We build driverless vehicles and sell them through system integrators, who install them in car plants.
Several of them now ask for an AGV that carries one painted car through final assembly and raises it to suit each job.

1. Volume: 100 vehicles a year.
2. Load: a car of up to 2,500 kg, held at four sill points 1,595 mm apart along the car and 1,520 mm across it. Its centre of gravity lies about 450 mm above these points, and between their middle and 400 mm ahead of it. The paint must not be marked.
3. Height: sill points at 950 mm or lower when down. They rise by at least 500 mm, in 20 s or less for that distance. The car must never sink by itself, and fitters must be able to secure it before they work underneath.
4. Size: at most 4,900 mm long and 2,050 mm wide, over everything.
5. Travel: at least 0.8 m/s ahead and back, and sideways into stations. The concrete floor is uneven by up to 10 mm.
6. Energy: 51.2 V, 8 hours at an average of 1,200 W. It charges by itself from either side at 100 A; the plants' contacts stand 241 mm above the floor.
7. With no power, a fitter must be able to free the vehicle for towing and bring the car down.
8. Safety: ISO 3691-4. People walk on all sides.
9. Empty mass: at most 2,600 kg, as it is craned off the lorry.
10. Integrators must be able to suit it to another car model without touching the chassis, and need room for their own controls and wiring. Service parts should be catalogue items.
11. Build cost: at most 85,000 US dollars. Tooling must pay for itself within a year.
12. We have a general fabrication and machine shop with painting and assembly. Regular suppliers cast, forge, mould plastics and rubber, extrude, cut gears, heat-treat and build electronics.

The designer's answer:

## What the car asks of the vehicle

The car weighs 24.5 kN. With its centre of gravity 400 mm forward, the front sill points carry 75 %, or 9.2 kN each. Platform and fixture add about 4.5 kN, so the lift raises 29 kN.

I plan for 2,000 kg empty, but a sum over the pieces comes nearer 2,280 kg. I use the lower figure where lightness is the danger and the higher where weight is.

## Moving sideways with few motors

| Layout | Result |
|---|---|
| Two fixed drive wheels, steered by speed difference | cannot move sideways |
| Four steered drive wheels | eight motors and drives; too dear |
| **Two steered drive wheels on the centre line, four castors** | four motors; castors carry the load |

The drive wheels stand 1,450 mm from the middle and steer ±110°. Whatever presses them down is lost to the castors, which alone keep the vehicle upright. At 10 kN a wheel, an empty vehicle of 19.6 kN would lift off its castors. I take 5.4 kN, from four springs of 1,010 N and the module's own weight.

In a 10 mm hollow a wheel keeps 5.4 - 4 x 0.023 x 10 = 4.5 kN. Two wheels then grip with 2 x 4.5 x 0.6 = 5.4 kN. The hardest case is a sideways start with all castors standing square: about 4.2 kN, an estimate to be tested.

The castors stand 324 mm from the centre line, or 249 mm when trailing inward. A sideways stop on the wheel brakes (2.8 kN) with the car raised tips with about 3.4 kN m. The castors resist with 33.3 kN x 0.249 m = 8.3 kN m.

## Lifting from a flat start

| Lift | Result |
|---|---|
| Scissor pushed by a level actuator | at 9.7° it needs 29 kN x 1,380/235 = 170 kN |
| Telescopic columns that also guide | the columns must take roll and side load at full height |
| **Two upright jacks, with a scissor as guide only** | each part does one job |

Only 315 mm lies between floor plate and platform. For 600 mm of lift, two nested screws would run 300 mm each, but only a 288 mm screw fits. Each jack therefore has three screws that run 210 mm each.

A front-heavy car puts 24.5 x 678/560 + 2.8 = 32 kN on the front jack, rated at 40 kN, and pulls slightly on the rear one. So the jacks must pull as well as push.

Four torsion tubes of 100 x 60 x 6 tie the scissor arms against roll. Two hand-set bolts behind the upper rollers secure a raised car. With the car 400 mm forward, the arms then carry about 7.1 kN m (estimate) on 47,200 mm³ at the middle pin: 150 of 345 MPa. Each bolt holds 29 kN x 1,124/835 / 2 = 19.5 kN; 14 mm outside its guide this bends it with 273 N m, or at most 348 MPa in its 20 mm neck, where quenched and tempered 42CrMo4 bears about 650 MPa.

## What each axis needs and has

| Axis | Needs | Has |
|---|---|---|
| Traction, each | 4.2 kN x 0.125 m / 2 = 263 N m at a sideways start | 150 N m rated, 350 peak; 35:1 wheel reducer on taper rollers |
| Steering, each | 0.6 x 6.3 kN x 0.05 m = 190 N m on a bump | 300 N m; 50:1 reducer, then gears 18 to 108 |
| Lift | 29 kN | 30 N m x 2π / 3 mm = 63 kN before losses; 34 kN at 54 % efficiency |

Holding 29 kN takes at most 14 N m on the lift shaft. The motor's brake gives 50 N m there and a second brake 32 N m, so either holds alone.

## Frame, fixture and ends

The frame is three weldments, joined at each end by twelve M16 screws and two dowels. Both end frames are the same, turned round, so one set of jigs serves them.

The frame spans 2,148 mm between castors. With 29 kN in the middle, its two rails of 100 x 250 x 6 see about 33 MPa.

The 20 mm floor plate under the front jack may sink by about 4 mm. The switching edge under the fixture's guard therefore stands 10 mm clear.

The fixture bolts to four pads on the platform, so another car model needs only another fixture. Its outrigger tubes of 120 x 50 x 6 carry 9.2 kN x 0.44 m = 4.0 kN m, or 144 MPa.

## Materials and processes at 100 a year

| Family | Material | Process and what it asks |
|---|---|---|
| Frame plates, lugs, tabs | S355 | cut flat, drilled, welded |
| Rails, beams, posts, pads | S355 tube and bar | sawn square |
| Carrier plates, brackets, tracks | S355 | milled; gear centres set in one clamping |
| Gears, pivot pins | 42CrMo4 | turned; hobbed or ground |
| Wheel levers | 450 HB plate | cut flat |
| Noses, shells, cabinet skins | DC01, mostly 2 mm | laser and brake; flat faces, welded corners |
| Cabinet lids | aluminium 5052 | laser and brake; light to lift |
| Cabinet corner caps | ABS | moulded, 400 a year |
| Sill pads | TPU | routed; soft on paint |
| Windows | polycarbonate | routed |

Large plastic mouldings would need big tools for 200 noses a year. Faceted steel needs none, so the cost aim gives the vehicle its flat faces. Only the small corner, where several slopes meet, gets a mould.

Bought: motors, reducers, jacks, bearings, castors, battery, scanners and controls. The I/O modules are bought too, as a board of our own would be one more service part that no catalogue has.

## No power, and service

A hexagon in each nose turns two eccentrics with a throw of 12 mm. They move the levers' tails by 23.3 mm and their tips by 23.3 x 290/235 = 28.7 mm. The first 16 mm only reaches the carrier plate; the rest lifts the wheel 12.7 mm off the floor. A throw of 10.5 mm would lift it only 9 mm, too little for a 10 mm hump. Before friction the hexagon takes 5.4 kN x 290/235 x 0.012 m = 80 N m, or 230 N at the end of the 345 mm spanner.

A hand lever releases both lift brakes. Resistors across the motor then let the car sink slowly, at an estimated 6 mm/s.

The battery and most of the electronics lie in cabinets beside the lift. With the lift down a lid opens only about 40°; raised, 95°. The battery can also slide out at the front.

## Cables

Trunks run along the rails and through windows in the frame joints. The traction cables hang in a loop and pass down a tube in the turntable. The platform's leads follow the scissor arms.

## Order of assembly

1. Join the frames; ream and dowel them. Fit castors.
2. Build the drive modules on the bench, raise them in and shim their guide blocks.
3. Fit the driven jack, line shaft, scissor, second jack and platform.
4. Bolt on the fixture frame and lay the harness.
5. Fit shells, noses and guard, then cabinets, then outriggers.

## Check against the brief

| Need | Verdict |
|---|---|
| 100 a year | not shown: cut, folded and welded work with one small mould suits it, but the shop hours for two vehicles a week must be worked out |
| 2,500 kg, 400 mm forward | jack met by calculation, 32 of 40 kN; castors about 13 of 16.7 kN on a flat floor, but up to 22 kN (36 x 399/648, as all four trail to one side after sideways travel) if an uneven floor frees one, or 29 kN (47 x 399/648) when towed with the drive wheels lifted: missed |
| Sill points, paint | pattern met: 1,595 x 1,520 mm; marking to be tested |
| 950 mm down, 500 mm rise in 20 s | met: 825 mm, 600 mm, 500 mm in 16.7 s at 30 mm/s |
| No sinking, securing | no sinking met: brakes of 50 and 32 N m against 14 N m; securing met by calculation at full height, but missed at heights between, where only the brakes hold |
| 4,900 x 2,050 mm | met: 4,404 x 1,842 mm |
| 0.8 m/s, sideways, 10 mm floor | met: 1.0 m/s ahead and back with the lift down, 0.3 m/s sideways or raised, ±110°, ±15 mm; sideways start to be tested |
| 8 hours | met by calculation when new: 9.6 of 11.8 kWh; missed once aged to the usual 80 %, 9.4 kWh, which asks for a larger battery or, if the buyer agrees, charging within the shift; ageing to be tested |
| Charging | met: a 100 A contact on each side at 241 mm |
| Towing and lowering without power | towing met by calculation for the empty vehicle, as the lifted wheels clear a 10 mm hump by 2.7 mm; missed with the car on, as the castors are too weak (see above); clearance, hand force and sinking speed to be tested |
| ISO 3691-4 | open: the nooks (see below); performance levels to be worked out, stopping and stability to be tested |
| 2,600 kg | met by estimate, 2,000 to 2,280 kg; to be weighed |
| Other models, options | met: bolted fixture, spare control recess of 365 x 152 mm, two cable masts |
| Catalogue service parts | missed for the jacks, which are built to order, and for our own drive wheels and sill pads |
| 85,000 dollars | not costed, which must be done before release; two drive modules, equal ends and folded shells serve it |
| Tooling paid back in a year | not costed, as the mould still needs a quote; the single small mould serves it |

**Weak spots still open.** No scanner sees into the nooks beside the end housings. After a reset the vehicle therefore creeps at 0.05 m/s for 900 mm, and until then the lift needs a held button. This only limits the harm. The raised car may sway by about 0.6° in a sideways stop, an estimate to be tested; the buyer must say how much a station allows.

## What is to be done next

The model below still lacks these changes. All but the third hold up its release.

1. Castors: fit ones rated for at least 29 kN each. They may be taller, which moves the castor decks, and they must swing clear of the end flange, which the present ones pass by only 5 mm.
2. Securing: give the platform tracks a bolt place for each working height. A flatter scissor presses harder on the bolts and on the upper rollers, which are rated at 38 kN, so the size of both must be worked out.
3. Service parts: a question to the buyer: may jacks, drive wheels and sill pads come from our own stock?
4. Nooks: add sensors that see a person beside the end housings.
5. Battery: fit one of at least 250 Ah, which keeps 10.2 kWh when aged to 80 %, unless the buyer agrees to charging within the shift.

design.py (build123d, millimetres) builds the pieces and their assembly, and ends with product, the parts list, where each made piece names the folder of its shop programs. Its other words: bodies: what moves as one, the first standing still; joins: how the copies of a body hold; joints: a tree, each at 0 in the pose drawn; stops: copies that meet at the end of a range; loops: pins that close a linkage; couples: gears, screws, belts and cables; followers: pushed along until they touch; rolls: how it runs on the floor; springs: their two ends; cables: drawn only; order: each copy with the way it comes from, and how far; show: about six seconds of the product at work; along: threaded on before the wire is fixed; carries: the load of its use; yearly: how many are made in a year; spec: the ratings, loads, sizes and flows of such a product; drives: what moves each axis; tools: tool points with their payload; tolerances: datums, sizes and fits that matter, by piece. Part 1 of 6:

FILE: design.py
"""Car-body carrier: a guided vehicle with two steered drive wheels, four castors and a scissor lift.

X runs along the vehicle and the operator side is -Y. One end and one cabinet are drawn; the others are the same but for the cabinet's front and contents, turned by 180 degrees.
Frame plates and shells take their sizes from the vehicle's middle and from the floor.
"""
import math

from build123d import *


# ---- Sheet metal and screws
SHEET, SKIRT_T, PANE_T = 2, 3, 3  # thicknesses
SEAM = 0.1  # root gap of a welded corner
CLEAR = {3: 3.4, 4: 4.5, 5: 5.5, 6: 6.6, 8: 9, 10: 11, 12: 13.5, 16: 17.5, 24: 26}  # ISO 273, medium
PITCH = {3: 0.5, 4: 0.7, 5: 0.8, 6: 1, 8: 1.25, 10: 1.5, 12: 1.75, 16: 2, 22: 1.5, 24: 3}
BUTTON_HOLE, BARREL = 22.3, 22  # IEC 60947-5-1 panel hole
CLINCH, CLINCH_NUT = {4: 5.4, 5: 6.4, 6: 8.7, 8: 10.5}, {4: (8, 4), 5: (9, 5), 6: (11, 6), 8: (13, 8)}  # knurled press-in nuts: hole; body and height
RIVET_NUT_HOLE, RIVET_NUT_HEAD = 13, 2  # blind rivet nut M10

# ---- End housings
NOSE_X, NOSE_TOP_X, NOSE_Y, NOSE_CORNER_X, NOSE_TOP_CORNER_X = 2190, 2095, 420, 2080, 2046
SIDE_Y, TOP_Y, CREASE_Z, TOP_Z = 510, 455, 258, 425
SEAM_X, WING_X, WING_Z = 1933, 1695, 209
STEP_X, STEP_Z = 1045, 366
SKIRT_Z, SKIRT_Y, SKIRT_X, SKIRT_CORNER, SKIRT_R = 80, 548, 2190, (2095, 470), 35
EDGE_W, EDGE_H, CAB_EDGE_H = 12, 22, 30
SLOT_X, SLOT_Z, SLOT_END = 1790, 140, (2060, 62)  # the scanner's slot
SKIRT_SCREW_Z, SHELL_SCREWS, WING_SCREWS = 98, (996, 1118, 1302, 1425, 1626, 1650), (1712, 1769)
WINDOW_X, WINDOW_Z, TAB_X, TAB_Z, PANE_LAP = (1117, 1863), (295, 388), (1272, 1547), 344, 16
EYE_X, EYE_Y, EYE_TURNS = 1402, 418, {"A": (0, 55), "B": (100, 100)}  # an eye stands as it tightens, and clears the lid at any angle
LID_X, LID_Y, LID_Z, LID_H, LID_R = (1060, 1910), 370, 449, 21.5, 25
LID_PLAY = 1  # between the lid's rim and its coaming
COAMING_X, COAMING_Y = LID_X[1] - SHEET - LID_PLAY, LID_Y - SHEET - LID_PLAY
LID_SCREWS, LID_FRONT_SCREWS, LID_SCREW_Z, PULL_AT = (1130, 1840), (-264, 0, 264), 437, [(1480, -290), (1480, 290)]
NOSE_SCREWS = [(1943, -EYE_Y), (1943, EYE_Y)]
SEAM_SCREW, STEP_SCREWS, STEP_SCREW_Y, NOSE_SKIRT_SCREWS, TAB_T = (1942, 240), (985, 1010), 440, [(2140, -375), (2140, 375)], 6
SKIRT_PAD_X, SKIRT_PAD = (1290, 1690), (35, 12)
NOSE_HATCH_X, NOSE_HATCH_Y, NOSE_HATCH_SCREWS = (1954, 2036), 406, [(x, y) for x in (1964, 2026) for y in (-396, -132, 132, 396)]
STRIP_X, STRIP_Y, STRIP_Z, STRIP_H, STRIP_T = 1777, 150, 166, 22, 5
NOSE_DOME_Y, NOSE_DOME_Z, NOSE_STOP_Z = 205, 376, 388
CAMERA_W, CAMERA_Z, CAMERA_X = 260, (285, 345), 2116
RELEASE_X, RELEASE_Z, RELEASE_Y, RELEASE_W = 1975, 324.5, 455, 72
NOSE_PANE_W, NOSE_PANE_Z, COVER_Z = 130, (165, 235), 152
NOSE_SCANNER_X, SCANNER_Z, SCANNER_H = 2128, 85, 155
SPANNER_AT, SPANNER_L, SPANNER_TILT = (1075, 232), 345, 6  # flat, on a plain holder
SIDE_LEAN = math.atan2(SIDE_Y - TOP_Y, TOP_Z - CREASE_Z)
NOSE_LEAN = math.atan2(NOSE_X - NOSE_TOP_X, TOP_Z - CREASE_Z)

# ---- Cabinets
CAB_X, CAB_Y, CAB_BACK, CAB_Z, CAB_CORNER = 885, 895, 478, 420, 45
BEVEL, BEVEL_Z, CAP_Z, CAP_TILT = 20, 365, 335, 27
HATCH_X, HATCH_Z, HATCH_FOOT, HATCH_BACK = 748, 435, 335, 547
PLINTH_Y, CAB_FLOOR_T, CAB_SKIRT_Y, CAB_SKIRT_R = 830, 6, 905, 55  # the plinth stands behind the scanner's axis, which looks along it
BACK_T, BACK_X, BACK_FLANGE_Y, PARTITION_X, PARTITION_T = 3, CAB_X - SHEET - 0.5, 560, 750, 6
CAB_BOLTS = [(s * x, z) for s in (-1, 1) for x, z in ((250, 105), (250, 275), (730, 275), (776, 275), (776, 105))]  # close to the partitions
CAB_END_SCREWS, CAB_FRONT_SCREWS = [(-530, 110), (-530, 310)], [(705, 172), (705, 277)]
CAB_FOOT_SCREW, CAB_TOP_SCREWS, LEDGE_SCREWS = (-770, 110), [(x, -500) for x in (775, 840)], [(x, -899) for x in (-600, -200, 200, 600)]
CAB_WAY_X, CAB_WAY_Z, EDGE_LEAD, GROMMET_D, BOX_Z = (380, 720), (308, 356), (835, -610), 14, 388  # cable ways and the plug box
LOUVRE_Y, LOUVRE_Z, LOUVRE_W, FAN_W, FAN_PITCH = 632, 208, 150, 120, 105
SIDE_SCANNER, SIDE_PANE_X, SIDE_PANE_Z = (812, -838), (762, 830), (165, 242)
SIDE_COVER, SIDE_COVER_T, SIDE_COVER_SCREWS = (690, 838, 149, 296), 1, [(x, z) for x in (764, 828) for z in (156, 251)]
HINGE_X, LATCH_X, HATCH_MID = (-560, -125, 125, 560), (-213, 213), 385
LID_OPEN, LID_HEM, PAWL_TRAVEL, SILL, SILL_Z = 95, 14, 8, (1480, 16, 5), HATCH_FOOT - 4  # the open lid stays outside the guard
LID_SWITCH_Y, LID_TAB_Z, LID_SWITCH_GAP = -800, 385, 2.5
POCKET_DEEP = 25
CONTROL_POCKET, SERVICE_POCKET = (97, 663, 154, 315), (-506, -304, 189, 313)
PANEL_AT, PANEL_W, PANEL_H, CONTROL_STOP = (204, 236), 203, 150, (352, 235)
BUTTON_X, BUTTON_PITCH, BUTTON_ROWS = 412, 41, (258, 197)
BUTTONS = [(BUTTON_X + k * BUTTON_PITCH, z) for z in BUTTON_ROWS for k in range(6)]
BUTTON_PLATE, BUTTON_PLATE_SCREWS = (318, 655, 168, 294), [(x, z) for x in (326, 647) for z in (176, 286)]
SOCKETS, RESET_AT, PENDANT_AT = [(-472, 272), (-428, 272)], (-454, 215), (-346, 255)
LINK_AT, CHARGE_AT, CHARGE_W, CHARGE_H = (-129, 261), (0, 241), 144, 101
BLANK_POCKET, SERVICE_STOP, ISOLATOR_AT, INLET_AT = (100, 465, 160, 312), (145, 232), (540, 255), (625, 255)  # the far cabinet
ISOLATOR_BODY, ISOLATOR_PITCH, INLET_BODY, INLET_PITCH = (36, 56, 55), 74, (50, 45), 70  # behind the skin

# ---- Fixture
GUARD_EDGE, GUARD_GAP = (24, 18), 10  # the switching edge under the guard's rim, and its room over the step for the laden fixture's sag
GUARD_X, GUARD_Y, GUARD_Z, DECK_Z, DECK_T, DECK_LIP = 958, 470, (STEP_Z + GUARD_GAP + GUARD_EDGE[1], 644), 650, 3, 28
GUARD_OPENING, GUARD_PANE, GUARD_MID = (1590, 130), (1624, 164), 515
DECK_SCREW_Z, DECK_SIDE_SCREWS, DECK_END_SCREWS = 632, (-810, -405, 0, 405, 810), (-370, 0, 370)
GUARD_CORNER_SCREWS = [(x, z) for x in (-944, 944) for z in (405, 602)]
GUARD_PANE_SCREWS = [(-780.5 + 223 * k, z) for k in range(8) for z in (-74, 74)]
GLAND_AT, GUARD_HEM = (-910, 600), 30
GUARD_PLATE, GUARD_PLATE_Z, GUARD_PLATE_PITCH = (60, 105), 555, 30
PAD_X, PAD_Y, PAD_Z, PAD = (-900, 695), 760, 825, (165, 120, 20)
PEDESTAL_Y, PEDESTAL_BASE, WEB_X, WEB_T, WEB_H = 738, (170, 130), 42, 20, 51
PEDESTAL_BOLTS = [(x, y) for x in (-72, 72) for y in (-30, 30)]
PAD_SCREWS = [(x, y) for x in (-68, 68) for y in (-40, 40)]
OUTRIGGER, OUTRIGGER_Y = (120, 50, 6), 818
FOOT_X, FOOT_Y, FOOT_T = (-48, 220), (250, 460), 20
BEAM, BEAM_Y, CROSS, TAPPED_BAR = (100, 60, 6), 320, (60, 60, 5), (80, 15)  # under the deck
FOOT_BOLTS = [(x, BEAM_Y + y) for x in (100, 190) for y in (-25, 25)]
POST_X, POST, SHOE = (-545, 345), (100, 100, 5), (180, 120)
SHOE_BOLTS = [(x, y) for x in (-72, 72) for y in (-25, 25)]
DECK_BOLTS = [(p + x, s * BEAM_Y + y) for p in POST_X for s in (-1, 1) for x in (-75, 75) for y in (-25, 25)] + [(x, s * BEAM_Y) for x in (-275, 195) for s in (-1, 1)]
FIXTURE_X, FIXTURE_CROSS = 945, (-880, -430, 230, 880)
MAST_X, MAST, MAST_Z = 665, (80, 40), 380
PLATE = 12  # the usual plate of frame and fixture

# ---- Frame
FRAME_Z, FLOOR_T, RAIL, JOINT_X = 55, 20, (100, 250, 6), CAB_X + 1
END_PLATE_T, FLANGE_T, FRAME_TOP = 15, 20, 360
FLOOR_Z, FRAME_X, RAIL_Y = FRAME_Z + FLOOR_T, JOINT_X - END_PLATE_T, CAB_BACK - RIVET_NUT_HEAD - RAIL[0]
TIE_BAR, TIE_BAR_Y, TIE_BAR_Z = (85, 25, 5), 150, 352
JOINT_BOLTS = [(y, z) for y in (-340, -250, -90, 90, 250, 340) for z in (110, 225)]
JOINT_DOWELS = [(-170, 170), (170, 170)]
CHEEK_Y, CHEEK_Z = SIDE_Y - SHEET - SKIRT_T, (62, 265)
CASTOR_X, CASTOR_Y, CASTOR_H, CASTOR_D, CASTOR_W, CASTOR_TRAIL = 1074, 324, 245, 150, 50, 75  # under the rated car, 4.2 kN swings all four round
CASTOR_BOLTS = [(x, y) for x in (-70, 70) for y in (-52.5, 52.5)]
CASTOR_DECK_T, CASTOR_DECK_X, CASTOR_DECK_WINDOW = 15, 1215, (945, 1075, -190, 190)
BULKHEAD_X, BULKHEAD_Z = 1805, 143
EYE_RAIL, EYE_RAIL_X, EYE_POST_X = (60, 40), (1140, 1956), 1185
EYE_RAIL_Z = TOP_Z - SHEET - EYE_RAIL[1]
ARM_W, ARM_T, ARM_BOLTS = 110, 6, [(y, z) for y in (-35, 35) for z in (163, 205)]
SCANNER_SCREWS = [(x, y) for x in (-28, 28) for y in (-28, 28)]

# ---- Drive module, about its steering axis on the floor
DRIVE_X, WHEEL_D, WHEEL_W, RIM_D, TRAVEL, STEER = 1450, 250, 100, 200, 15, 110
AXLE_Z, TRACTION_RATIO = WHEEL_D / 2, 35
RIM_POCKET, RIM_DEEP, RIM_WEB, RIM_PILOT, RIM_CIRCLE, RIM_BOND = 160, 75, 15, 50, 90, 0.04
BRACKET_W, BRACKET_Y, BRACKET_WEB, BRACKET_Z, BRACKET_ROOF, BRACKET_BAY = 220, (58, 118), 20, 35, 228, 182
REDUCER_D, REDUCER_CIRCLE, REDUCER_Y, MOTOR_W, MOTOR_CIRCLE, MOTOR_L = 130, 155, 122, 130, 145, 206
BRACKET_CLAMPS = [(x, y) for x in (-100, 100) for y in (-70, 20, 115)]
BRACKET_BOLTS = [(x, 70) for x in (-75, -25, 25, 75)] + [(x, 104) for x in (-30, 30)]
MODULE, GEAR_TEETH, IDLER_TEETH, PINION_TEETH, BACKLASH = 3, 108, 24, 18, 0.15
GEAR_Z, GEAR_W, GEAR_SEAT, GEAR_LIP = 258, 22, 25, 28
RING, RING_IN_CIRCLE, RING_OUT_CIRCLE = (160, 295, 35), 184, 270
RING_Z = GEAR_Z + GEAR_SEAT
CARRIER_Z, CARRIER_T, CARRIER_X, CARRIER_Y = RING_Z + RING[2] + SHEET, 20, 205, 470
CARRIER_CLAMPS = [(x, y) for x in (-170, 170) for y in (-300, 300)]
SEAT_D, SEAT_PLAY, SEAT_BORE, SEAT_SPIGOT, SEAT_RECESS = 210, 0.14, 154, 6, 4  # the turned seat between the ring and the carrier
POST_SPIGOT, POST_SEAT = 16, 3  # the motor posts' counterbores in carrier and motor plate
IDLER_Y = -MODULE * (GEAR_TEETH + IDLER_TEETH) / 2
PINION_Y = IDLER_Y - MODULE * (IDLER_TEETH + PINION_TEETH) / 2
IDLER_Z, IDLER_W, PINION_Z, PINION_W, SPIGOT_D, SPIGOT_L = 255, 27, 257, 25, 20, 18
MOTOR_PLATE_Z, MOTOR_POSTS = 238, [(x, PINION_Y + y) for x in (-58, 58) for y in (-42, 42)]
DOG_W, DOG_R, DOG_BOLTS, STOP_R, STOP_D, STOP_Z = 40, (121, 146, 225), [(-62, 133), (62, 133)], 215, 30, 240
SWITCH_R, SWITCH_L, SWITCH_GAP, SWITCH_TAB_T = 185, 86, 2, 5  # flush inductive switches of 4 range; no fixed steel lies within 12 in front of a face
STOP_ANGLE = STEER + 5 + math.degrees(math.asin((DOG_W + STOP_D) / 2 / STOP_R))
SWITCH_ANGLE = STEER + 2 + math.degrees(math.asin(DOG_W / 2 / SWITCH_R))  # the dog's flank passes the switch 2 degrees beyond the range
POLE_D, POLE_Z, POLES = 30, 81, [(x, y) for x in (-170, 170) for y in (-440, 440)]
BLOCK_W, BLOCK_Z, BLOCK_H, BLOCK_NOSE, BLOCK_BOLTS = 90, 203, 90, 35, [(x, z) for x in (-31, 31) for z in (12, 47)]
SHIM_T, SHIM_H = 1, 24  # nominal; each row of bolts has its own pack, which takes up the welded frame's width and lean
BLOCK_BACK = CHEEK_Y - PLATE - SHIM_T - POLES[1][1]
BUFFER_D, BUFFER_H, CUP_D, CUP_T = 40, 12, 64, 12
SPRING_D, SPRING_WIRE, SPRING_COILS, SPRING_FREE, SPRING_L = 58, 7, 8, 166, BLOCK_Z - POLE_Z  # 23 N/mm, 1010 N each; with the module's weight 5.4 kN a wheel
WAY_R, WAY_D, WAY_SWING, ENCODER_CIRCLE = 63, 26, STEER + 8, 48  # the traction cables rise in a tube of the turntable, which swings in a slot of the carrier
TIE_POSTS, TIE_POST_L = [(s * x, y) for s in (-1, 1) for x, y in ((82, -98), (138, 0))], 60  # they hold these cables off the wheel
SPACER_NECK, SPACER_FOOT, IDLER_SEAT = (26, 5), 44, 24

# ---- Wheel lift: the hexagon in the nose turns two eccentrics past centre, and two levers lift the drive module 12.7 off the floor
CAM_D, CAM_THROW, CAM_W, CAM_TURN, CAM_PIN_Z, CAM_STOP_R, CAM_LEAD = 65, 12, 30, 200, 8, 33.5, 0.8
CAM_SHAFT_D, CAM_SHAFT_END, DRIVE_PIN_Y, CROSS_PIN = 25, 450, 410, (8, 40)
LEVER_X, LEVER_Z, LEVER_DEEP, LEVER_TIP, LEVER_PIN_D = 1740, 270, 70, 10, 20
FORK_W, FORK_DEEP, FORK_JAW = CAM_D + 0.4, 66, 12
LUG_Y, COLLAR_BUSH, COLLAR_T = EYE_Y - EYE_RAIL[0] / 2, (28, 35, 10), 1.5
LEVER_Y, CAM_Y, CARRIER_EAR = LUG_Y - COLLAR_T - 0.2, LUG_Y - COLLAR_T - 0.5 - CAM_W, (25, 390)
HEXAGON, HEXAGON_Y, HEXAGON_NECK, HEXAGON_RECESS, HEXAGON_SLOT, RELEASE_HOLE = 55, (403, 523, 547), 44, (26, 16), 13, 50
LEVER_SWITCH_AT, LEVER_TAB_Y = (1945, 376), 325  # it sees the fork's upper jaw when parked, and loses it before the lever meets the carrier

# ---- Lift
STROKE, ARM_L, ARM_H, SCISSOR_T, PIVOT_X, PIN_D, BUSH_D = 600, 1400, 75, 25, -730, 40, 44
ARM_BELLY = (110, 50, 350)  # at the middle pin: height, half its length, and where it has run out
TRACK, TRACK_X, TRACK_SLOT, ROLLER_D, ROLLER_W = (80, 35), (330, 665), (63.5, 28), 62, 29  # for welding, the slot leaves 1.5 over the roller and 3 at its end
LIFT_END, SLOT_R = STROKE + 10, 12  # past its limit switch the lift meets the blind ends of the four tracks
PLATFORM_Z, PLATFORM_X = 390, (-800, 720)
LOW_PIN_Z, HIGH_PIN_Z = FLOOR_Z + TRACK[0] / 2, PLATFORM_Z - TRACK[0] / 2
SCISSOR_ANGLE = math.degrees(math.asin((HIGH_PIN_Z - LOW_PIN_Z) / ARM_L))
ROLLER_X = PIVOT_X + ARM_L * math.cos(math.radians(SCISSOR_ANGLE))
BUSH_COLLAR, SHIM_PACK, KEEPER_D, KEEPER_T = 2, 3, 52, 6  # the packs are nominal; from 0 to 6, they take up the welded frames' widths
OUTER_Y = 311
INNER_Y, PIN_GRIP = OUTER_Y - BUSH_COLLAR - SHIM_PACK - SCISSOR_T, 2 * (BUSH_COLLAR + SCISSOR_T + SHIM_PACK)
PLATFORM_TRACK_Y = INNER_Y + RAIL_Y - OUTER_Y
INNER_TIES, OUTER_TIES = (100, 600, 1290), (100,)  # torsion tubes along the arms: the scissor alone holds the car against roll and side load
LUG_AT = [y - PLATE - SHIM_PACK - BUSH_COLLAR for y in (0, PIN_GRIP - PLATE)]  # from an arm's inner face
JACK_X, JACK_HALF, JACK_BOLTS = (-380, 180), 104, [(s * x, y) for s in (-1, 1) for x, y in ((65, -196), (90, 97))]
JACK_SCREWS, JACK_LEAD, JACK_RATIO = (125, 80, 40), 20, 40 / 6  # three ball screws in each other; worm of 6 starts, module 5: 3 mm a turn
JACK_TRAVEL, JACK_COLLAR = 210, (12, 5)  # each screw runs so far, until the collar at its foot meets its nut
JACK_FLOOR, JACK_SLEEVE, JACK_TOWER, JACK_DRUM, JACK_HEAD, JACK_HEAD_D, RAM_CIRCLE = 95, 160, 180, 226, 40, 120, 90
SHAFT_Y, SHAFT_Z, SHAFT_D, SHAFT_OUT, KEY = -125, 155, 25, 45, (8, 7, 28)
LINE_SHAFT_L = JACK_X[1] - JACK_X[0] - 2 * (JACK_HALF + SHAFT_OUT + 2)
BELL_D, BELL_L, BELL_BORE, BELL_WEB, BELL_FLANGE, BELL_CIRCLE, BELL_COUNTERBORE, BELL_SIGHT = 122, 97, 62, 10, (158, 12), 142, (15, 10), 22
LIFT_MOTOR_X, LIFT_PILOT, LIFT_CIRCLE = JACK_X[1] + JACK_HALF + BELL_L, 50, 100
RELEASE_ARM, BRAKE_RELEASE, MOTOR_RELEASE = 120, (44, 24), (252, 272)  # hand releases: height of the eye; arm and cable lug, behind each flange
BRAKE_CIRCLE, JACK_PLATE, REST_AT, REST_H = 132, (-80, 110, 200, 20), [(x, y) for x in (-490, 320) for y in (-235, 235)], 15
FLOOR_CAMERA_AT, WIRE_AT, LOWERING_AT, SLIDE_IN = (-100, 110), (70, 165), (620, 215), 48
BOLT_X, BOLT_D, BOLT_TRAVEL, BOLT_KNOB = 440, 25, 29, (32, 18)  # the service bolts
GUIDE_D, GUIDE_L, GUIDE_SPIGOT, GUIDE_RING_Z, GUIDE_SCREW_Z, O_RING = 45, 48, 35, 5, 40, (24, 3)
BOLT_TAB_X, BOLT_TAB_REACH = 390, GUIDE_L + BOLT_TRAVEL + BOLT_KNOB[1] - 4  # its switch loses the knob before the bolt's tip reaches the roller's way
STUD_L, LOW_SWITCH, RAIL_TOP = 49.5, (150, 353), FRAME_Z + RAIL[1]
TOP_SWITCH_OUT, TOP_SWITCH_SUNK = 25, 0.5  # the upper limit switch in a track's blind end: its axis from the track's back, its face behind the stop

# ---- Electrics. A device: length, width, height; it has an ear at each end.
DEVICE = {"Servo drive": (200, 130, 58), "Vehicle computer": (220, 150, 70), "Safety controller": (230, 110, 95), "Network switch": (110, 50, 110), "Radio": (160, 70, 40),
          "Converter": (190, 100, 50), "Contactor": (60, 60, 75), "Main fuse": (110, 40, 45), "Charge fuse": (110, 40, 45), "Converter fuse": (80, 30, 35), "Distribution block": (100, 60, 55),
          "Draw-wire encoder": (80, 70, 90), "Floor camera": (70, 70, 55), "Plug box": (200, 40, 30), "Precharge relay": (80, 40, 40), "Charge controller": (100, 50, 60), "Lowering brake": (120, 60, 60)}
EAR, SOCKET_H, NOSE_BOX_X = 10, 8, 1958
TRAY, TRAY_Y, TRAY_Z, TRAY_T = (1440, 300), -640, 88, 5
TRAY_SCREWS = [(x, y) for x in (-705, -70, 705) for y in (-135, 135)]
ON_TRAY = [("Converter fuse", -610, 75), ("Contactor", -635, -10), ("Contactor", -635, -90), ("Distribution block", -460, 75), ("Distribution block", -490, -40), ("Servo drive", -250, 65),
           ("Converter", -250, -80), ("Vehicle computer", 110, 55), ("Safety controller", 380, 65), ("Network switch", 600, 85), ("Radio", 590, -10), ("Precharge relay", -490, -110)]
BY_BATTERY = [("Main fuse", -715, -625), ("Charge fuse", 650, -625), ("Contactor", 650, -765), ("Contactor", 715, -765), ("Contactor", 715, -650), ("Charge controller", -660, -690)]  # these stand across the cabinet
BOARD, BOARD_HOLES, BOARD_LIFT, TRAY_BOARD = (100, 70, 1.6), [(x, y) for x in (-45, 45) for y in (-30, 30)], 10, (130, -85)
BOARD_INLET, BOARD_OUTLETS = (28, 26), [(x, -26) for x in (-28, -10, 8, 26)]
DECK_DRIVES, DECK_BOARD, PLUG_H = [(1152, -145), (1152, 145)], (1150, 322), 50  # across the deck, with all plugs and screws under the lid's opening
RESCUE_AT, RESCUE_SCREWS, RESCUE_PIVOT, RESCUE_EYE, RESCUE_L, RESCUE_TURN = (400, -100), [(-45, 0), (70, 0)], 20, 25, 160, 30  # the hand lever that lifts both lift brakes
BATTERY, BATTERY_Y, BATTERY_FEET = (1150, 250, 250), -690, [(x, y) for x in (-595, 595) for y in (-90, 90)]  # it lifts out through the lid, or, with the lift down, slides out at the front

BASE = (Align.CENTER, Align.CENTER, Align.MIN)
HANG = (Align.CENTER, Align.CENTER, Align.MAX)


# ======== Features that many pieces share


def circle_of(diameter, count, start=0, about=(0, 0)):
    """The points of a bolt circle."""
    turns = [math.radians(start + 360 * k / count) for k in range(count)]
    return [(about[0] + diameter / 2 * math.cos(a), about[1] + diameter / 2 * math.sin(a)) for a in turns]


def square_of(pitch, about=(0, 0)):
    return [(about[0] + x * pitch / 2, about[1] + y * pitch / 2) for x in (-1, 1) for y in (-1, 1)]


def pair(at, pitch, upright=False):
    return [(at[0], at[1] + s * pitch / 2) if upright else (at[0] + s * pitch / 2, at[1]) for s in (-1, 1)]


def shifted(points, *origins):
    return [(x + u, y + v) for u, v in origins for x, y in points]


def holes(diameter, points, on=Plane.XY, depth=None):
    """Holes square to a plane, right through or to a depth."""
    with Locations(*[on.location * Pos(*point) for point in points]):
        Hole(diameter / 2, depth or NOSE_X)


def span(x0, x1, y0, y1, radius=0, mode=Mode.ADD):
    """A rectangle between its limits, in the open sketch."""
    with Locations(((x0 + x1) / 2, (y0 + y1) / 2)):
        if radius:
            RectangleRounded(abs(x1 - x0), abs(y1 - y0), radius, mode=mode)
        else:
            Rectangle(abs(x1 - x0), abs(y1 - y0), mode=mode)


def block(x0, x1, y0, y1, z0, z1, mode=Mode.ADD):
    """A box between its limits, in the open part."""
    with Locations(((x0 + x1) / 2, (y0 + y1) / 2, (z0 + z1) / 2)):
        Box(abs(x1 - x0), abs(y1 - y0), abs(z1 - z0), mode=mode)


def disc(diameter, z0, z1, on=Plane.XY, at=(0, 0), mode=Mode.ADD):
    """A cylinder between two levels over a plane, in the open part."""
    with Locations(on.location * Pos(*at, (z0 + z1) / 2)):
        Cylinder(diameter / 2, abs(z1 - z0), mode=mode)


def outline(points):
    """A face in XY whose normal is +Z; a point's third value rounds that corner."""
    area = sum(a[0] * b[1] - b[0] * a[1] for a, b in zip(points, points[1:] + points[:1]))
    face = Face(Wire.make_polygon([point[:2] for point in points[::1 if area > 0 else -1]]))
    for x, y, *radius in points:
        if radius:
            face = face.fillet_2d(radius[0], [face.vertices().sort_by_distance((x, y, 0))[0]])
    return face


def turned(points):
    """Revolves a half section, given as (radius, z), about Z in the open part."""
    revolve(Plane.XZ * outline(points), Axis.Z)


def bent(line, t, r=None):
    """The section of a sheet that is bent along a line with the inside radius r; the metal lies on the line's left."""
    r, points = r or t, [Vector(point) for point in line]
    ways = [(b - a).normalized() for a, b in zip(points, points[1:])]
    lefts = [Vector(-way.Y, way.X) for way in ways]
    far = [p + (a + b) * (t / (1 + a.dot(b))) for p, a, b in zip(points, lefts[:1] + lefts, lefts + lefts[-1:])]
    turns = [a.cross(b).Z > 0 for a, b in zip(ways, ways[1:])]
    near_radii, far_radii = [(), *[(r + t * left,) for left in turns], ()], [(), *[(r + t * (not left),) for left in turns], ()]
    return outline([(p.X, p.Y, *k) for p, k in zip(points, near_radii)] + [(p.X, p.Y, *k) for p, k in zip(far, far_radii)][::-1])


def wall(point, normal):
    """A plane that looks outward."""
    return Plane(origin=point, z_dir=normal)


def clipped(ring, plane):
    """The part of a polygon behind a plane."""
    heights, kept = [(p - plane.origin).dot(plane.z_dir) for p in ring], []
    for a, b, ha, hb in zip(ring, ring[1:] + ring[:1], heights, heights[1:] + heights[:1]):
        if ha <= 1e-7:
            kept.append(a)
        if min(ha, hb) < -1e-7 and max(ha, hb) > 1e-7:
            kept.append(a + (b - a) * (ha / (ha - hb)))
    return kept


def folded(walls, bends, limits, t=SHEET, relief=0):
    """Base face and flanges of a convex sheet box, in the open part. walls: its outer planes by name; bends: the pairs that
    hang together, with an inside radius of t; the other corners are open for a weld. limits: planes at which the sheet ends.
    relief: how far a bend stops short of a corner."""
    names, rings, solids = list(dict.fromkeys(name for pair in bends for name in pair)), {}, []
    for name in names:
        inner = walls[name].offset(-t)
        ring = [inner.from_local_coords((9000 * u, 9000 * v)) for u, v in ((-1, -1), (1, -1), (1, 1), (-1, 1))]
        for other in walls.keys() - {name}:
            angle = math.radians(inner.z_dir.get_angle(walls[other].z_dir))
            setback = t * math.tan(angle / 2) if (name, other) in bends or (other, name) in bends else SEAM / 2
            ring = clipped(ring, walls[other].offset(-t - setback * math.sin(angle)))
        for limit in limits:
            ring = clipped(ring, limit.offset(-max(0, t * inner.z_dir.dot(limit.z_dir))))
        rings[name] = ring
        solids.append(Solid.extrude(Face(Wire.make_polygon(ring)), inner.z_dir * t))
    for a, b in bends:
        out, way = walls[a].z_dir, walls[a].z_dir.cross(walls[b].z_dir).normalized()
        edges = []
        for ring, toward in ((rings[a], walls[b].z_dir), (rings[b], out)):
            reach = max(p.dot(toward) for p in ring)
            edges.append(sorted((p for p in ring if p.dot(toward) > reach - 1e-5), key=way.dot))
        start, end = max(way.dot(edge[0]) for edge in edges), min(way.dot(edge[-1]) for edge in edges)
        p, q = (edges[0][0] + way * (s - way.dot(edges[0][0])) for s in (start, end))
        in_corner = lambda point: all((limit.origin - point).dot(limit.z_dir) > t for limit in limits)
        p, q = p + way * (relief * in_corner(p)), q - way * (relief * in_corner(q))
        solids.append(Solid.revolve(Face(Wire.make_polygon([p, q, q + out * t, p + out * t])), out.get_angle(walls[b].z_dir), Axis(p - out * t, way)))
    add(solids[0].fuse(*solids[1:]))


def box_walls(x0, x1, y0, y1, z0, z1):
    return {"-x": wall((x0, 0, 0), (-1, 0, 0)), "+x": wall((x1, 0, 0), (1, 0, 0)), "-y": wall((0, y0, 0), (0, -1, 0)),
            "+y": wall((0, y1, 0), (0, 1, 0)), "-z": wall((0, 0, z0), (0, 0, -1)), "+z": wall((0, 0, z1), (0, 0, 1))}


def pan(size, base, flanges, limits=(), t=SHEET):
    """One side of a box with flanges on it; the sides that are not named stay open."""
    sides = box_walls(*size)
    walls = {name: sides.pop(name) for name in (base, *flanges)}
    folded(walls, [(base, name) for name in flanges], [*sides.values(), *limits], t)


def tube_section(size):
    width, height, thick = size
    with BuildSketch() as section:
        RectangleRounded(width, height, 2 * thick)
        RectangleRounded(width - 2 * thick, height - 2 * thick, thick, mode=Mode.SUBTRACT)
    return section.sketch


def spur(teeth):
    """The outline of a 20 degree involute gear, with a tooth on +X."""
    pitch = MODULE * teeth / 2
    base, root, tip = pitch * math.cos(math.radians(20)), pitch - 1.25 * MODULE, pitch + MODULE
    involute = lambda r: math.tan(math.acos(base / r)) - math.acos(base / r)
    half = lambda r: (math.pi * MODULE / 2 - BACKLASH) / (2 * pitch) + involute(pitch) - involute(max(r, base))
    at = lambda r, a: (r * math.cos(a), r * math.sin(a))
    foot, step, edges = max(root, base), 2 * math.pi / teeth, []
    for a in (k * step for k in range(teeth)):
        for side in (-1, 1):
            edges.append(Edge.make_three_point_arc(*[at(r, a + side * half(r)) for r in (foot, (foot + tip) / 2, tip)]))
            if foot > root:
                edges.append(Edge.make_line(at(root, a + side * half(root)), at(foot, a + side * half(foot))))
        edges.append(Edge.make_three_point_arc(at(tip, a - half(tip)), at(tip, a), at(tip, a + half(tip))))
        edges.append(Edge.make_three_point_arc(at(root, a + half(root)), at(root, a + step / 2), at(root, a + step - half(root))))
    return Face(Wire(edges))


def level(z):
    return Plane.XY.offset(z)


def across(x):
    """Looks along +X; its coordinates are y and z."""
    return Plane.YZ.offset(x)


def along(y):
    """Looks along -Y; its coordinates are x and z."""
    return Plane.XZ.offset(-y)


def mirrored(part):
    with BuildPart() as other:
        add(part)
        mirror(about=Plane.XZ, mode=Mode.REPLACE)
    return other.part


# ======== Centre frame and end frames


def make_frame_rail():
    with BuildPart() as rail:
        extrude(across(-FRAME_X) * tube_section(RAIL), 2 * FRAME_X)
        holes(RIVET_NUT_HOLE, [(x, z - FRAME_Z - RAIL[1] / 2) for x, z in CAB_BOLTS], along(-RAIL[0] / 2), RAIL[2] + 1)
        holes(22, [(s * PIVOT_X, LOW_PIN_Z - FRAME_Z - RAIL[1] / 2) for s in (-1, 1)], along(0))  # the driver's way to the scissor's lower pins
    return rail.part


def device_screws(name, *places, upright=False):
    return shifted(pair((0, 0), DEVICE[name][0] + 2 * EAR, upright), *places)


def make_frame_floor():
    with BuildPart() as floor:
        with BuildSketch():
            Rectangle(2 * FRAME_X, 2 * RAIL_Y)
            for x0, x1, y0, y1 in ((-820, -680, -220, 220), (-200, 0, -260, -10), (720, 820, -260, 260), (400, 690, -200, 100)):
                span(x0, x1, y0, y1, 30, Mode.SUBTRACT)
            with Locations(FLOOR_CAMERA_AT):
                Circle(26, mode=Mode.SUBTRACT)
        extrude(amount=FLOOR_T)
        holes(12, shifted(JACK_BOLTS, *[(x, 0) for x in JACK_X]))
        holes(5, device_screws("Floor camera", FLOOR_CAMERA_AT) + device_screws("Draw-wire encoder", WIRE_AT) + device_screws("Lowering brake", LOWERING_AT))
    return floor.part


def joint_ways():
    """The cable window and the dowel holes of the two plates at a frame joint."""
    extrude(outline([(-260, 285, 15), (260, 285, 15), (260, 335, 15), (-260, 335, 15)]), FLANGE_T, mode=Mode.SUBTRACT)
    holes(12, JOINT_DOWELS)  # H7, through both plates when the frames are bolted


def make_frame_end_plate():
    with BuildPart() as plate:
        with BuildSketch():
            span(-CAB_BACK + 1, CAB_BACK - 1, FRAME_Z - 5, FRAME_TOP + 3, 5)
        extrude(amount=END_PLATE_T)
        holes(CLEAR[16], JOINT_BOLTS)
        joint_ways()
    return plate.part


def make_tie_bar():
    """The cables that cross the frame are tied to it."""
    with BuildPart() as bar:
        with BuildSketch():
            add(outline([(0, -TIE_BAR[1] / 2), (0, TIE_BAR[1] / 2), (-TIE_BAR[0], TIE_BAR[1] / 2, 6), (-TIE_BAR[0], -TIE_BAR[1] / 2, 6)]))
        extrude(amount=TIE_BAR[2])
    return bar.part


def make_end_flange():
    half, top = CHEEK_Y - PLATE, TOP_Y + 10
    with BuildPart() as plate:
        extrude(outline([(-half, FRAME_Z), (half, FRAME_Z), (half, CHEEK_Z[1]), (top, FRAME_TOP + 3), (-top, FRAME_TOP + 3), (-half, CHEEK_Z[1])]), FLANGE_T)
        holes(16, JOINT_BOLTS)
        joint_ways()
    return plate.part


def make_end_side_plate():
    low, high = CHEEK_Z
    front, chin = BULKHEAD_X + 2 * PLATE, SLOT_X - 5
    with BuildPart() as plate:
        extrude(outline([(JOINT_X, low), (chin, low), (chin, BULKHEAD_Z, 6), (front, BULKHEAD_Z), (front, high), (JOINT_X, high)]), PLATE)
        holes(10, shifted(BLOCK_BOLTS, *[(DRIVE_X + x, BLOCK_Z) for x, y in POLES if y > 0]))
        holes(6, [(x, SKIRT_SCREW_Z) for x in SHELL_SCREWS + WING_SCREWS])
    return plate.part


def make_castor_deck():
    half = CHEEK_Y - PLATE
    with BuildPart() as deck:
        extrude(outline([(JOINT_X + FLANGE_T, -half), (CASTOR_DECK_X, -half), (CASTOR_DECK_X, half), (JOINT_X + FLANGE_T, half)]), CASTOR_DECK_T)
        with BuildSketch():
            span(*CASTOR_DECK_WINDOW, 30)
        extrude(amount=CASTOR_DECK_T, mode=Mode.SUBTRACT)
        holes(12, shifted(CASTOR_BOLTS, (CASTOR_X, -CASTOR_Y), (CASTOR_X, CASTOR_Y)))
        holes(5, device_screws("Servo drive", *DECK_DRIVES, upright=True))
        holes(3, shifted(BOARD_HOLES, DECK_BOARD))
    return deck.part


def make_end_bulkhead():
    half, top = CHEEK_Y - PLATE, TOP_Y
    with BuildPart() as plate:
        with BuildSketch():
            add(outline([(-half, BULKHEAD_Z), (half, BULKHEAD_Z), (half, CHEEK_Z[1]), (top, EYE_RAIL_Z), (-top, EYE_RAIL_Z), (-half, CHEEK_Z[1])]))
            for side in (-1, 1):
                span(side * 100, side * LUG_Y, 195, 335, 15, Mode.SUBTRACT)
        extrude(amount=PLATE)
        holes(8, ARM_BOLTS)
    return plate.part


def make_eye_rail():
    with BuildPart() as rail:
        block(*EYE_RAIL_X, -EYE_RAIL[0] / 2, EYE_RAIL[0] / 2, 0, EYE_RAIL[1])
        holes(24, [(EYE_X, 0)])
        holes(6, [(NOSE_SCREWS[0][0], 0)], level(EYE_RAIL[1]), 20)
    return rail.part


def make_eye_post():
    with BuildPart() as post:
        Box(35, 35, EYE_RAIL_Z - CASTOR_H - CASTOR_DECK_T, align=BASE)
    return post.part


def make_nose_scanner_arm():
    centre, top = NOSE_SCANNER_X - BULKHEAD_X - PLATE, SCANNER_Z + SCANNER_H
    with BuildPart() as arm:
        extrude(along(ARM_W / 2) * bent([(centre + 42, ARM_T), (0, ARM_T), (0, BULKHEAD_Z + 5 - top)], ARM_T, 8), ARM_W)
        holes(CLEAR[5], shifted(SCANNER_SCREWS, (centre, 0)))
        holes(5, device_screws("Plug box", (NOSE_BOX_X - BULKHEAD_X - PLATE, 0)))
        holes(CLEAR[8], shifted(ARM_BOLTS, (0, -top)), across(0), ARM_T + 1)
    return arm.part


SIDE_ARM_BOLTS = [(y, 50) for y in (-20, 30)]


def make_side_scanner_arm():
    centre = SIDE_SCANNER[0] - PARTITION_X - PARTITION_T
    with BuildPart() as arm:
        extrude(along(40) * bent([(0, 70), (0, 0), (centre + 40, 0)], 4, 5), 80)
        holes(CLEAR[5], shifted(SCANNER_SCREWS, (centre, 0)))
        holes(CLEAR[6], SIDE_ARM_BOLTS, across(0), 5)
    return arm.part


# ======== Drive module


def on_arm(radius, angle):
    """A point under the carrier, at an angle from the traction motor's side."""
    return -radius * math.sin(math.radians(angle)), radius * math.cos(math.radians(angle))


STOP_POSTS = [on_arm(STOP_R, s * STOP_ANGLE) for s in (-1, 1)]
STEER_SWITCHES = [on_arm(SWITCH_R, s * SWITCH_ANGLE) for s in (-1, 1)]


def make_carrier_plate(seats=True):
    x, y, waist, (ear, tip) = CARRIER_X, CARRIER_Y, 340, CARRIER_EAR
    half = [(x, y, 25), (x - 70, y, 25), (x - 120, waist, 30), (ear, waist, 15), (ear, tip, 10), (-ear, tip, 10), (-ear, waist, 15), (120 - x, waist, 30), (70 - x, y, 25), (-x, y, 25)]
    with BuildPart() as plate:
        extrude(outline(half + [(-u, -v, r) for u, v, r in half]), CARRIER_T)
        holes(CLEAR[10], circle_of(RING_IN_CIRCLE, 12) + MOTOR_POSTS)
        holes(CLEAR[12], STOP_POSTS)
        holes(CLEAR[6], CARRIER_CLAMPS)  # hold it on the mill's table
        holes(12, STEER_SWITCHES)  # M12 x 1
        holes(37, [(0, 0)])
        holes(4, circle_of(ENCODER_CIRCLE, 3))
        with BuildSketch():
            SlotArc(Edge.make_three_point_arc(*[on_arm(WAY_R, 180 + s * WAY_SWING) for s in (-1, 0, 1)]), WAY_D + 4)
        extrude(amount=CARRIER_T, dir=(0, 0, 1), mode=Mode.SUBTRACT)
        if seats:  # from one zero, so that they fix both centre distances
            holes(SPIGOT_D, [*POLES, (0, IDLER_Y)])  # H7
            holes(SEAT_D, [(0, 0)], depth=SEAT_RECESS)  # H7
            holes(POST_SPIGOT, MOTOR_POSTS, depth=POST_SEAT)
    return plate.part


def make_ring_seat():
    """Its faces are turned flat; the spigot centres the slewing ring, and the flange sits in the carrier's recess."""
    bore, spigot, flange, top = SEAT_BORE / 2, RING[0] / 2 - 0.02, (SEAT_D - SEAT_PLAY) / 2, SHEET + SEAT_RECESS
    with BuildPart() as seat:
        turned([(bore, -SEAT_SPIGOT), (spigot - 0.5, -SEAT_SPIGOT), (spigot, 0.5 - SEAT_SPIGOT), (spigot, 0), (flange, 0), (flange, top - 0.5), (flange - 0.5, top), (bore, top)])
        holes(CLEAR[10], circle_of(RING_IN_CIRCLE, 12))
    return seat.part


CABLE_TUBE_L = CARRIER_Z + CARRIER_T + 10 - GEAR_Z


def make_cable_tube():
    r, bore = WAY_D / 2 - 0.03, WAY_D / 2 - 2
    with BuildPart() as tube:
        turned([(bore + 1, -3), (r + 2, -3), (r + 2, 0), (r, 0), (r, CABLE_TUBE_L - 0.5), (r - 0.5, CABLE_TUBE_L), (bore + 1, CABLE_TUBE_L), (bore, CABLE_TUBE_L - 1), (bore, -2)])
    return tube.part


def make_turntable_gear():
    seat, lip = RING[1] / 2, RING[1] / 2 + 6
    with BuildPart() as gear:
        extrude(spur(GEAR_TEETH), GEAR_W, dir=(0, 0, 1))
        turned([(119, GEAR_W), (lip, GEAR_W), (lip, GEAR_LIP), (seat + 0.5, GEAR_LIP), (seat, GEAR_LIP - 0.5), (seat, GEAR_SEAT), (119, GEAR_SEAT)])  # register for the ring, H7
        holes(10, [*circle_of(RING_OUT_CIRCLE, 12, 15), (0, 0)])
        holes(8, DOG_BOLTS, Plane.XY, 18)
        holes(6, TIE_POSTS, Plane.XY, 15)
        holes(WAY_D, [(0, -WAY_R)])
        holes(CLEAR[10], BRACKET_BOLTS)
        holes(18, BRACKET_BOLTS, level(GEAR_W), 10)
    return gear.part


def make_idler_gear():
    with BuildPart() as gear:
        extrude(spur(IDLER_TEETH), IDLER_W, dir=(0, 0, 1))
        revolve(Plane.XZ * outline([(0, 0), (21.5, 0), (20.99, 0.5), (20.99, IDLER_SEAT), (18.5, IDLER_SEAT), (18.5, IDLER_W), (0, IDLER_W)]), Axis.Z, mode=Mode.SUBTRACT)  # seat of two 6004, N7
    return gear.part


def make_steering_pinion():
    with BuildPart() as gear:
        extrude(spur(PINION_TEETH), PINION_W, dir=(0, 0, 1))
        revolve(Plane.XZ * outline([(0, 0), (10.5, 0), (10, 0.5), (10, PINION_W), (0, PINION_W)]), Axis.Z, mode=Mode.SUBTRACT)
        block(0, 12.8, -3, 3, 0, PINION_W, Mode.SUBTRACT)  # DIN 6885 keyway
    return gear.part


def make_idler_axle():
    r, top = SPIGOT_D / 2 - 0.005, CARRIER_Z + SPIGOT_L - IDLER_Z
    with BuildPart() as axle:
        turned([(0, -4), (12.5, -4), (13, -3.5), (13, 0), (r, 0), (r, top - 0.8), (r - 0.8, top), (0, top)])
        holes(12, [(0, 0)], level(top), 30)
    return axle.part


def make_idler_spacer():
    """Its wide end stands on the carrier and takes the axle's bending."""
    bore, neck, step, foot, length = SPIGOT_D / 2 + 0.125, SPACER_NECK[0] / 2, SPACER_NECK[1], SPACER_FOOT / 2, CARRIER_Z - IDLER_Z - IDLER_SEAT
    with BuildPart() as spacer:
        turned([(bore, 0), (neck - 0.5, 0), (neck, 0.5), (neck, step), (foot - 0.5, step), (foot, step + 0.5), (foot, length - 0.5), (foot - 0.5, length), (bore, length)])
    return spacer.part


POST_L = CARRIER_Z - MOTOR_PLATE_Z - PLATE


def make_motor_post():
    bore, r, spigot = CLEAR[10] / 2, POST_SPIGOT / 2 - 0.03, POST_SEAT - 0.5
    end = [(bore, -spigot), (r - 0.5, -spigot), (r, 0.5 - spigot), (r, 0), (11.5, 0), (12, 0.5)]
    with BuildPart() as post:
        turned(end + [(u, POST_L - z) for u, z in end[::-1]])
    return post.part


def make_stop_post():
    r, length = STOP_D / 2, CARRIER_Z - STOP_Z
    with BuildPart() as post:
        turned([(0, 0), (r - 1, 0), (r, 1), (r, length - 0.5), (r - 0.5, length), (0, length)])
        holes(12, [(0, 0)], level(length), 30)
    return post.part

def make_steering_motor_plate(seats=True):
    posts = shifted(MOTOR_POSTS, (0, -PINION_Y))
    with BuildPart() as plate:
        with BuildSketch():
            RectangleRounded(150, 118, 15)
        extrude(amount=PLATE)
        holes(50 if seats else 49.2, [(0, 0)])  # H7, for the motor's pilot
        holes(10, posts)
        holes(CLEAR[6], circle_of(72, 4, 45))
        if seats:
            holes(POST_SPIGOT, posts, level(PLATE), POST_SEAT)
    return plate.part


def make_steering_dog():
    (heel, neck, tip), foot = DOG_R, DOG_BOLTS[1][0] + 13
    half = [(foot, heel, 3), (foot, neck, 3), (DOG_W / 2, neck, 6), (DOG_W / 2, tip, 4)]
    with BuildPart() as dog:
        extrude(outline(half + [(-x, y, r) for x, y, r in half[::-1]]), PLATE)
        holes(CLEAR[8], DOG_BOLTS)
    return dog.part


def make_wheel_bracket():
    """Lies on its wheel side, with the axle on Z and the turntable toward +Y."""
    w, low, top, deep, bay = BRACKET_W / 2, BRACKET_Z - AXLE_Z, GEAR_Z - AXLE_Z, BRACKET_Y[1] - BRACKET_Y[0], BRACKET_BAY / 2
    with BuildPart() as bracket:
        block(-w, w, low, top, 0, deep)
        extrude(level(BRACKET_WEB) * outline([(-bay, low), (bay, low), (bay, BRACKET_ROOF - AXLE_Z, 15), (-bay, BRACKET_ROOF - AXLE_Z, 15)]), deep, mode=Mode.SUBTRACT)
        holes(REDUCER_D, [(0, 0)])  # H8
        holes(8, circle_of(REDUCER_CIRCLE, 8, 22.5))
        holes(CLEAR[6], BRACKET_CLAMPS)  # hold it on the mill's table
        holes(10, [(x, y - BRACKET_Y[0]) for x, y in BRACKET_BOLTS], along(top), 25)
    return bracket.part


def make_wheel_rim():
    r, pocket, pilot, web = (RIM_D - RIM_BOND) / 2, RIM_POCKET / 2, RIM_PILOT / 2, RIM_DEEP + RIM_WEB
    with BuildPart() as rim:
        turned([(pocket + 1, 0), (r - 1, 0), (r, 1), (r, WHEEL_W - 1), (r - 1, WHEEL_W), (pocket, WHEEL_W), (pocket, web), (pilot, web),
                (pilot, RIM_DEEP + 0.5), (pilot + 0.5, RIM_DEEP), (pocket, RIM_DEEP), (pocket, 1)])
        holes(CLEAR[10], circle_of(RIM_CIRCLE, 8))
    return rim.part


def make_guide_pole():
    r, pin, length = POLE_D / 2, SPIGOT_D / 2 - 0.01, CARRIER_Z - POLE_Z
    with BuildPart() as pole:
        turned([(0, 0), (r - 1, 0), (r, 1), (r, length), (pin, length), (pin, length + SPIGOT_L - 0.8), (pin - 0.8, length + SPIGOT_L), (0, length + SPIGOT_L)])
        holes(12, [(0, 0)], level(length + SPIGOT_L), 30)
        holes(12, [(0, 0)], Plane.XY, 30)
    return pole.part


def make_pole_block():
    with BuildPart() as guide:
        block(-BLOCK_W / 2, BLOCK_W / 2, -BLOCK_NOSE, BLOCK_BACK, 0, BLOCK_H)
        holes(POLE_D + 4, [(0, 0)])  # H7, for two wrapped bushes
        holes(CLEAR[10], BLOCK_BOLTS, along(0))
    return guide.part


def make_block_shim():
    with BuildPart() as shim:
        with BuildSketch():
            RectangleRounded(BLOCK_W, SHIM_H, 3)
        extrude(amount=SHIM_T)
        holes(CLEAR[10], [(x, 0) for x, z in BLOCK_BOLTS[::2]])
    return shim.part


CUP_H = SPRING_L - TRAVEL - BUFFER_H


def make_spring_cup():
    r, neck, bore = CUP_D / 2, BUFFER_D / 2, POLE_D / 2 + 0.25
    with BuildPart() as cup:
        turned([(CLEAR[12] / 2, -CUP_T), (r - 1, -CUP_T), (r, 1 - CUP_T), (r, 0), (neck, 0), (neck, CUP_H - 1), (neck - 1, CUP_H), (bore, CUP_H), (bore, 0), (CLEAR[12] / 2, 0)])
    return cup.part


def ring(outside, bore, length):
    with BuildPart() as part:
        Cylinder(outside / 2, length, align=BASE)
        Hole(bore / 2)
    return part.part


def make_suspension_spring():
    return ring(SPRING_D, SPRING_D - 2 * SPRING_WIRE, SPRING_L)  # the room that its coils take


def make_keeper_disc():
    return ring(KEEPER_D, CLEAR[12], KEEPER_T)


# ======== Wheel lift but for its hexagon


def make_lever_lug():
    with BuildPart() as lug:
        extrude(outline([(BULKHEAD_X, EYE_RAIL_Z), (LEVER_X - 32, EYE_RAIL_Z), (LEVER_X - 32, LEVER_Z - 32, 25), (BULKHEAD_X, LEVER_Z - 32)]), PLATE)
        holes(LEVER_PIN_D, [(LEVER_X, LEVER_Z)])  # H7
    return lug.part


def make_cam_lug():
    """The eccentric's stop pin swings round its nose, from one shoulder to the other."""
    x, z, nose, root = RELEASE_X, RELEASE_Z, 26, BULKHEAD_X + PLATE
    parked, lifted = (x + CAM_STOP_R * math.sin(math.radians(turn)) - CROSS_PIN[0] / 2 for turn in (0, CAM_TURN))
    with BuildPart() as lug:
        extrude(outline([(root, EYE_RAIL_Z), (parked, EYE_RAIL_Z), (parked, z + nose, 1), (x + nose, z + nose, nose - 1), (x + nose, z - nose, nose - 1),
                         (lifted, z - nose, 1), (lifted, z - 45, 3), (root, z - 45)]), PLATE)
        holes(COLLAR_BUSH[0], [(x, z)])
    return lug.part


def make_wheel_lever():
    """Its tip lies 1 under the carrier's lowest place, and the eccentric runs in the fork of its tail."""
    tip, tail, top = DRIVE_X - LEVER_X - LEVER_TIP, RELEASE_X - LEVER_X + 22, RELEASE_Z + CAM_THROW - FORK_W / 2 - LEVER_Z
    root, jaw = tail - FORK_DEEP, top + FORK_W
    fork = [(tail, top, 3), (root, top, 20), (root, jaw, 20), (tail, jaw, 3), (tail, jaw + FORK_JAW, 3), (root - FORK_JAW, jaw + FORK_JAW, 25), (root - 3 * FORK_JAW, top, 15)]
    with BuildPart() as lever:
        extrude(outline([(tip, top, LEVER_TIP), (tip, top - 24, 6), (0, top - LEVER_DEEP, 100), (tail, top - 24, 6), *fork]), PLATE)
        holes(COLLAR_BUSH[0], [(0, 0)])
    return lever.part


LEVER_PIN_L = LUG_Y - LEVER_Y + PLATE + 0.2


def make_lever_pin():
    r, spigot, end = CAM_SHAFT_D / 2 - 0.02, LEVER_PIN_D / 2 - 0.01, LEVER_PIN_L + PLATE - 0.5
    with BuildPart() as pin:
        turned([(0, -8), (16.5, -8), (17.5, -7), (17.5, 0), (r, 0), (r, LEVER_PIN_L - 0.5), (r - 0.5, LEVER_PIN_L), (spigot, LEVER_PIN_L), (spigot, end - 0.8), (spigot - 0.8, end), (0, end)])
        holes(12, [(0, 0)], level(end), 25)
    return pin.part


def make_eccentric():
    with BuildPart() as cam:
        disc(CAM_D, 0, CAM_W, at=(0, CAM_THROW))
        holes(CAM_SHAFT_D, [(0, 0)])  # H7
        chamfer(cam.edges().filter_by(GeomType.CIRCLE).group_by(SortBy.RADIUS)[0], CAM_LEAD)
        holes(CROSS_PIN[0], [(0, CAM_STOP_R)])  # H7
        holes(CROSS_PIN[0] + 0.2, [(0, CAM_PIN_Z)], across(0))
    return cam.part


def make_cam_shaft():
    """Bright bar, h9."""
    with BuildPart() as shaft:
        disc(CAM_SHAFT_D - 0.04, -LUG_Y - PLATE - 2, CAM_SHAFT_END)
        holes(CROSS_PIN[0], [(0, z) for z in (-CAM_Y - CAM_PIN_Z, CAM_Y + CAM_PIN_Z, DRIVE_PIN_Y)], across(0))  # H7
        holes(12, [(0, 0)], level(CAM_SHAFT_END), 27)
    return shaft.part


def make_release_hexagon():
    """Its slot takes the cam shaft's cross pin; it comes off before the nose does."""
    (foot, neck, top), r, slot = [y - HEXAGON_Y[0] for y in HEXAGON_Y], HEXAGON_NECK / 2, CROSS_PIN[0] / 2 + 0.1
    with BuildPart() as sleeve:
        turned([(0, foot), (r - 1, foot), (r, foot + 1), (r, neck), (0, neck)])
        hexagon(HEXAGON, neck, top)
        holes(CLEAR[12], [(0, 0)])
        holes(CAM_SHAFT_D + 0.25, [(0, 0)], depth=CAM_SHAFT_END - HEXAGON_Y[0])
        holes(HEXAGON_RECESS[0], [(0, 0)], level(top), HEXAGON_RECESS[1])
        block(-r, r, -slot, slot, foot, HEXAGON_SLOT, Mode.SUBTRACT)
    return sleeve.part


# ======== Lift


def make_scissor_arm():
    height, crest, run_out = ARM_BELLY
    edge = [(-run_out, ARM_H / 2), (-crest, height / 2), (crest, height / 2), (run_out, ARM_H / 2)]
    with BuildPart() as arm:
        with BuildSketch():
            SlotCenterPoint((ARM_L / 2, 0), (ARM_L, 0), ARM_H)
            add(outline([(ARM_L / 2 + s * x, s * y) for s in (-1, 1) for x, y in edge]))
        extrude(amount=SCISSOR_T)
        holes(BUSH_D, [(0, 0), (ARM_L / 2, 0)])
        holes(24, [(ARM_L, 0)])  # H7, for the stud of a KR62
    return arm.part


def length_of_tube(size, length):
    with BuildPart() as piece:
        extrude(tube_section(size), length)
    return piece.part


def make_inner_tie():
    return length_of_tube(BEAM, 2 * INNER_Y)


def make_outer_tie():
    return length_of_tube(BEAM, 2 * OUTER_Y)


def make_cross_tube():
    return length_of_tube(CROSS, 2 * BEAM_Y - BEAM[0])


def make_pivot_lug():
    foot = TRACK[0] / 2
    with BuildPart() as lug:
        extrude(outline([(-42, -foot), (42, -foot), (42, 36, 34), (-42, 36, 34)]), PLATE)
        holes(PIN_D + 0.3, [(0, 0)])
    return lug.part


def make_pivot_pin():
    r, head, length = PIN_D / 2 - 0.02, KEEPER_D / 2, PIN_GRIP + 0.3
    with BuildPart() as pin:
        turned([(0, -KEEPER_T), (head - 1, -KEEPER_T), (head, 1 - KEEPER_T), (head, 0), (r, 0), (r, length - 1), (r - 1, length), (0, length)])
        holes(12, [(0, 0)], level(length), 30)
    return pin.part


def roller_x(lift):
    return PIVOT_X + math.sqrt(ARM_L ** 2 - (HIGH_PIN_Z - LOW_PIN_Z + lift) ** 2)


SLOT_END_X = roller_x(LIFT_END) - ROLLER_D / 2
TRACK_BACK = TRACK[1] - TRACK_SLOT[1]


def track():
    """Lies on its back, open toward +Z."""
    block(*TRACK_X, -TRACK[0] / 2, TRACK[0] / 2, 0, TRACK[1])
    half = TRACK_SLOT[0] / 2
    extrude(level(TRACK_BACK) * outline([(SLOT_END_X, -half, SLOT_R), (TRACK_X[1], -half), (TRACK_X[1], half), (SLOT_END_X, half, SLOT_R)]), TRACK_SLOT[1], mode=Mode.SUBTRACT)


def make_roller_track():
    """The left one carries the upper limit switch, which looks at the roller's tread whatever its end play."""
    with BuildPart() as part:
        track()
        holes(12, [(0, TOP_SWITCH_OUT)], across(SLOT_END_X))  # M12 x 1
    return part.part


def make_platform_track():
    with BuildPart() as part:
        track()
        holes(GUIDE_SPIGOT, [(BOLT_X, 0)])
    return part.part


TAB_REACH = 72


def switch_tab(reach, half=14):
    """A plate for an inductive switch, welded on by its edge."""
    with BuildPart() as tab:
        with BuildSketch():
            add(outline([(-half, -14, 6), (half, -14, 6), (half, reach), (-half, reach)]))
        extrude(amount=SWITCH_TAB_T)
        holes(12, [(0, 0)])  # M12 x 1
    return tab.part


def make_switch_tab():
    """Holds a switch that looks up at the lowered platform, or at a shut lid."""
    return switch_tab(TAB_REACH, 25)


def make_bolt_switch_tab():
    return switch_tab(BOLT_TAB_REACH)


def make_lever_switch_tab():
    return switch_tab(LEVER_SWITCH_AT[0] - BULKHEAD_X - PLATE)


def make_platform_beam():
    with BuildPart() as beam:
        extrude(across(PLATFORM_X[0]) * tube_section(BEAM), PLATFORM_X[1] - PLATFORM_X[0])
    return beam.part


def make_post_pad():
    with BuildPart() as pad:
        Box(SHOE[0], *TAPPED_BAR, align=BASE)
        holes(10, SHOE_BOLTS)
    return pad.part


def make_jack_plate():
    with BuildPart() as plate:
        block(*JACK_PLATE[:2], -JACK_PLATE[2] / 2, JACK_PLATE[2] / 2, 0, JACK_PLATE[3])
        holes(CLEAR[12], circle_of(RAM_CIRCLE, 4, 45))
    return plate.part
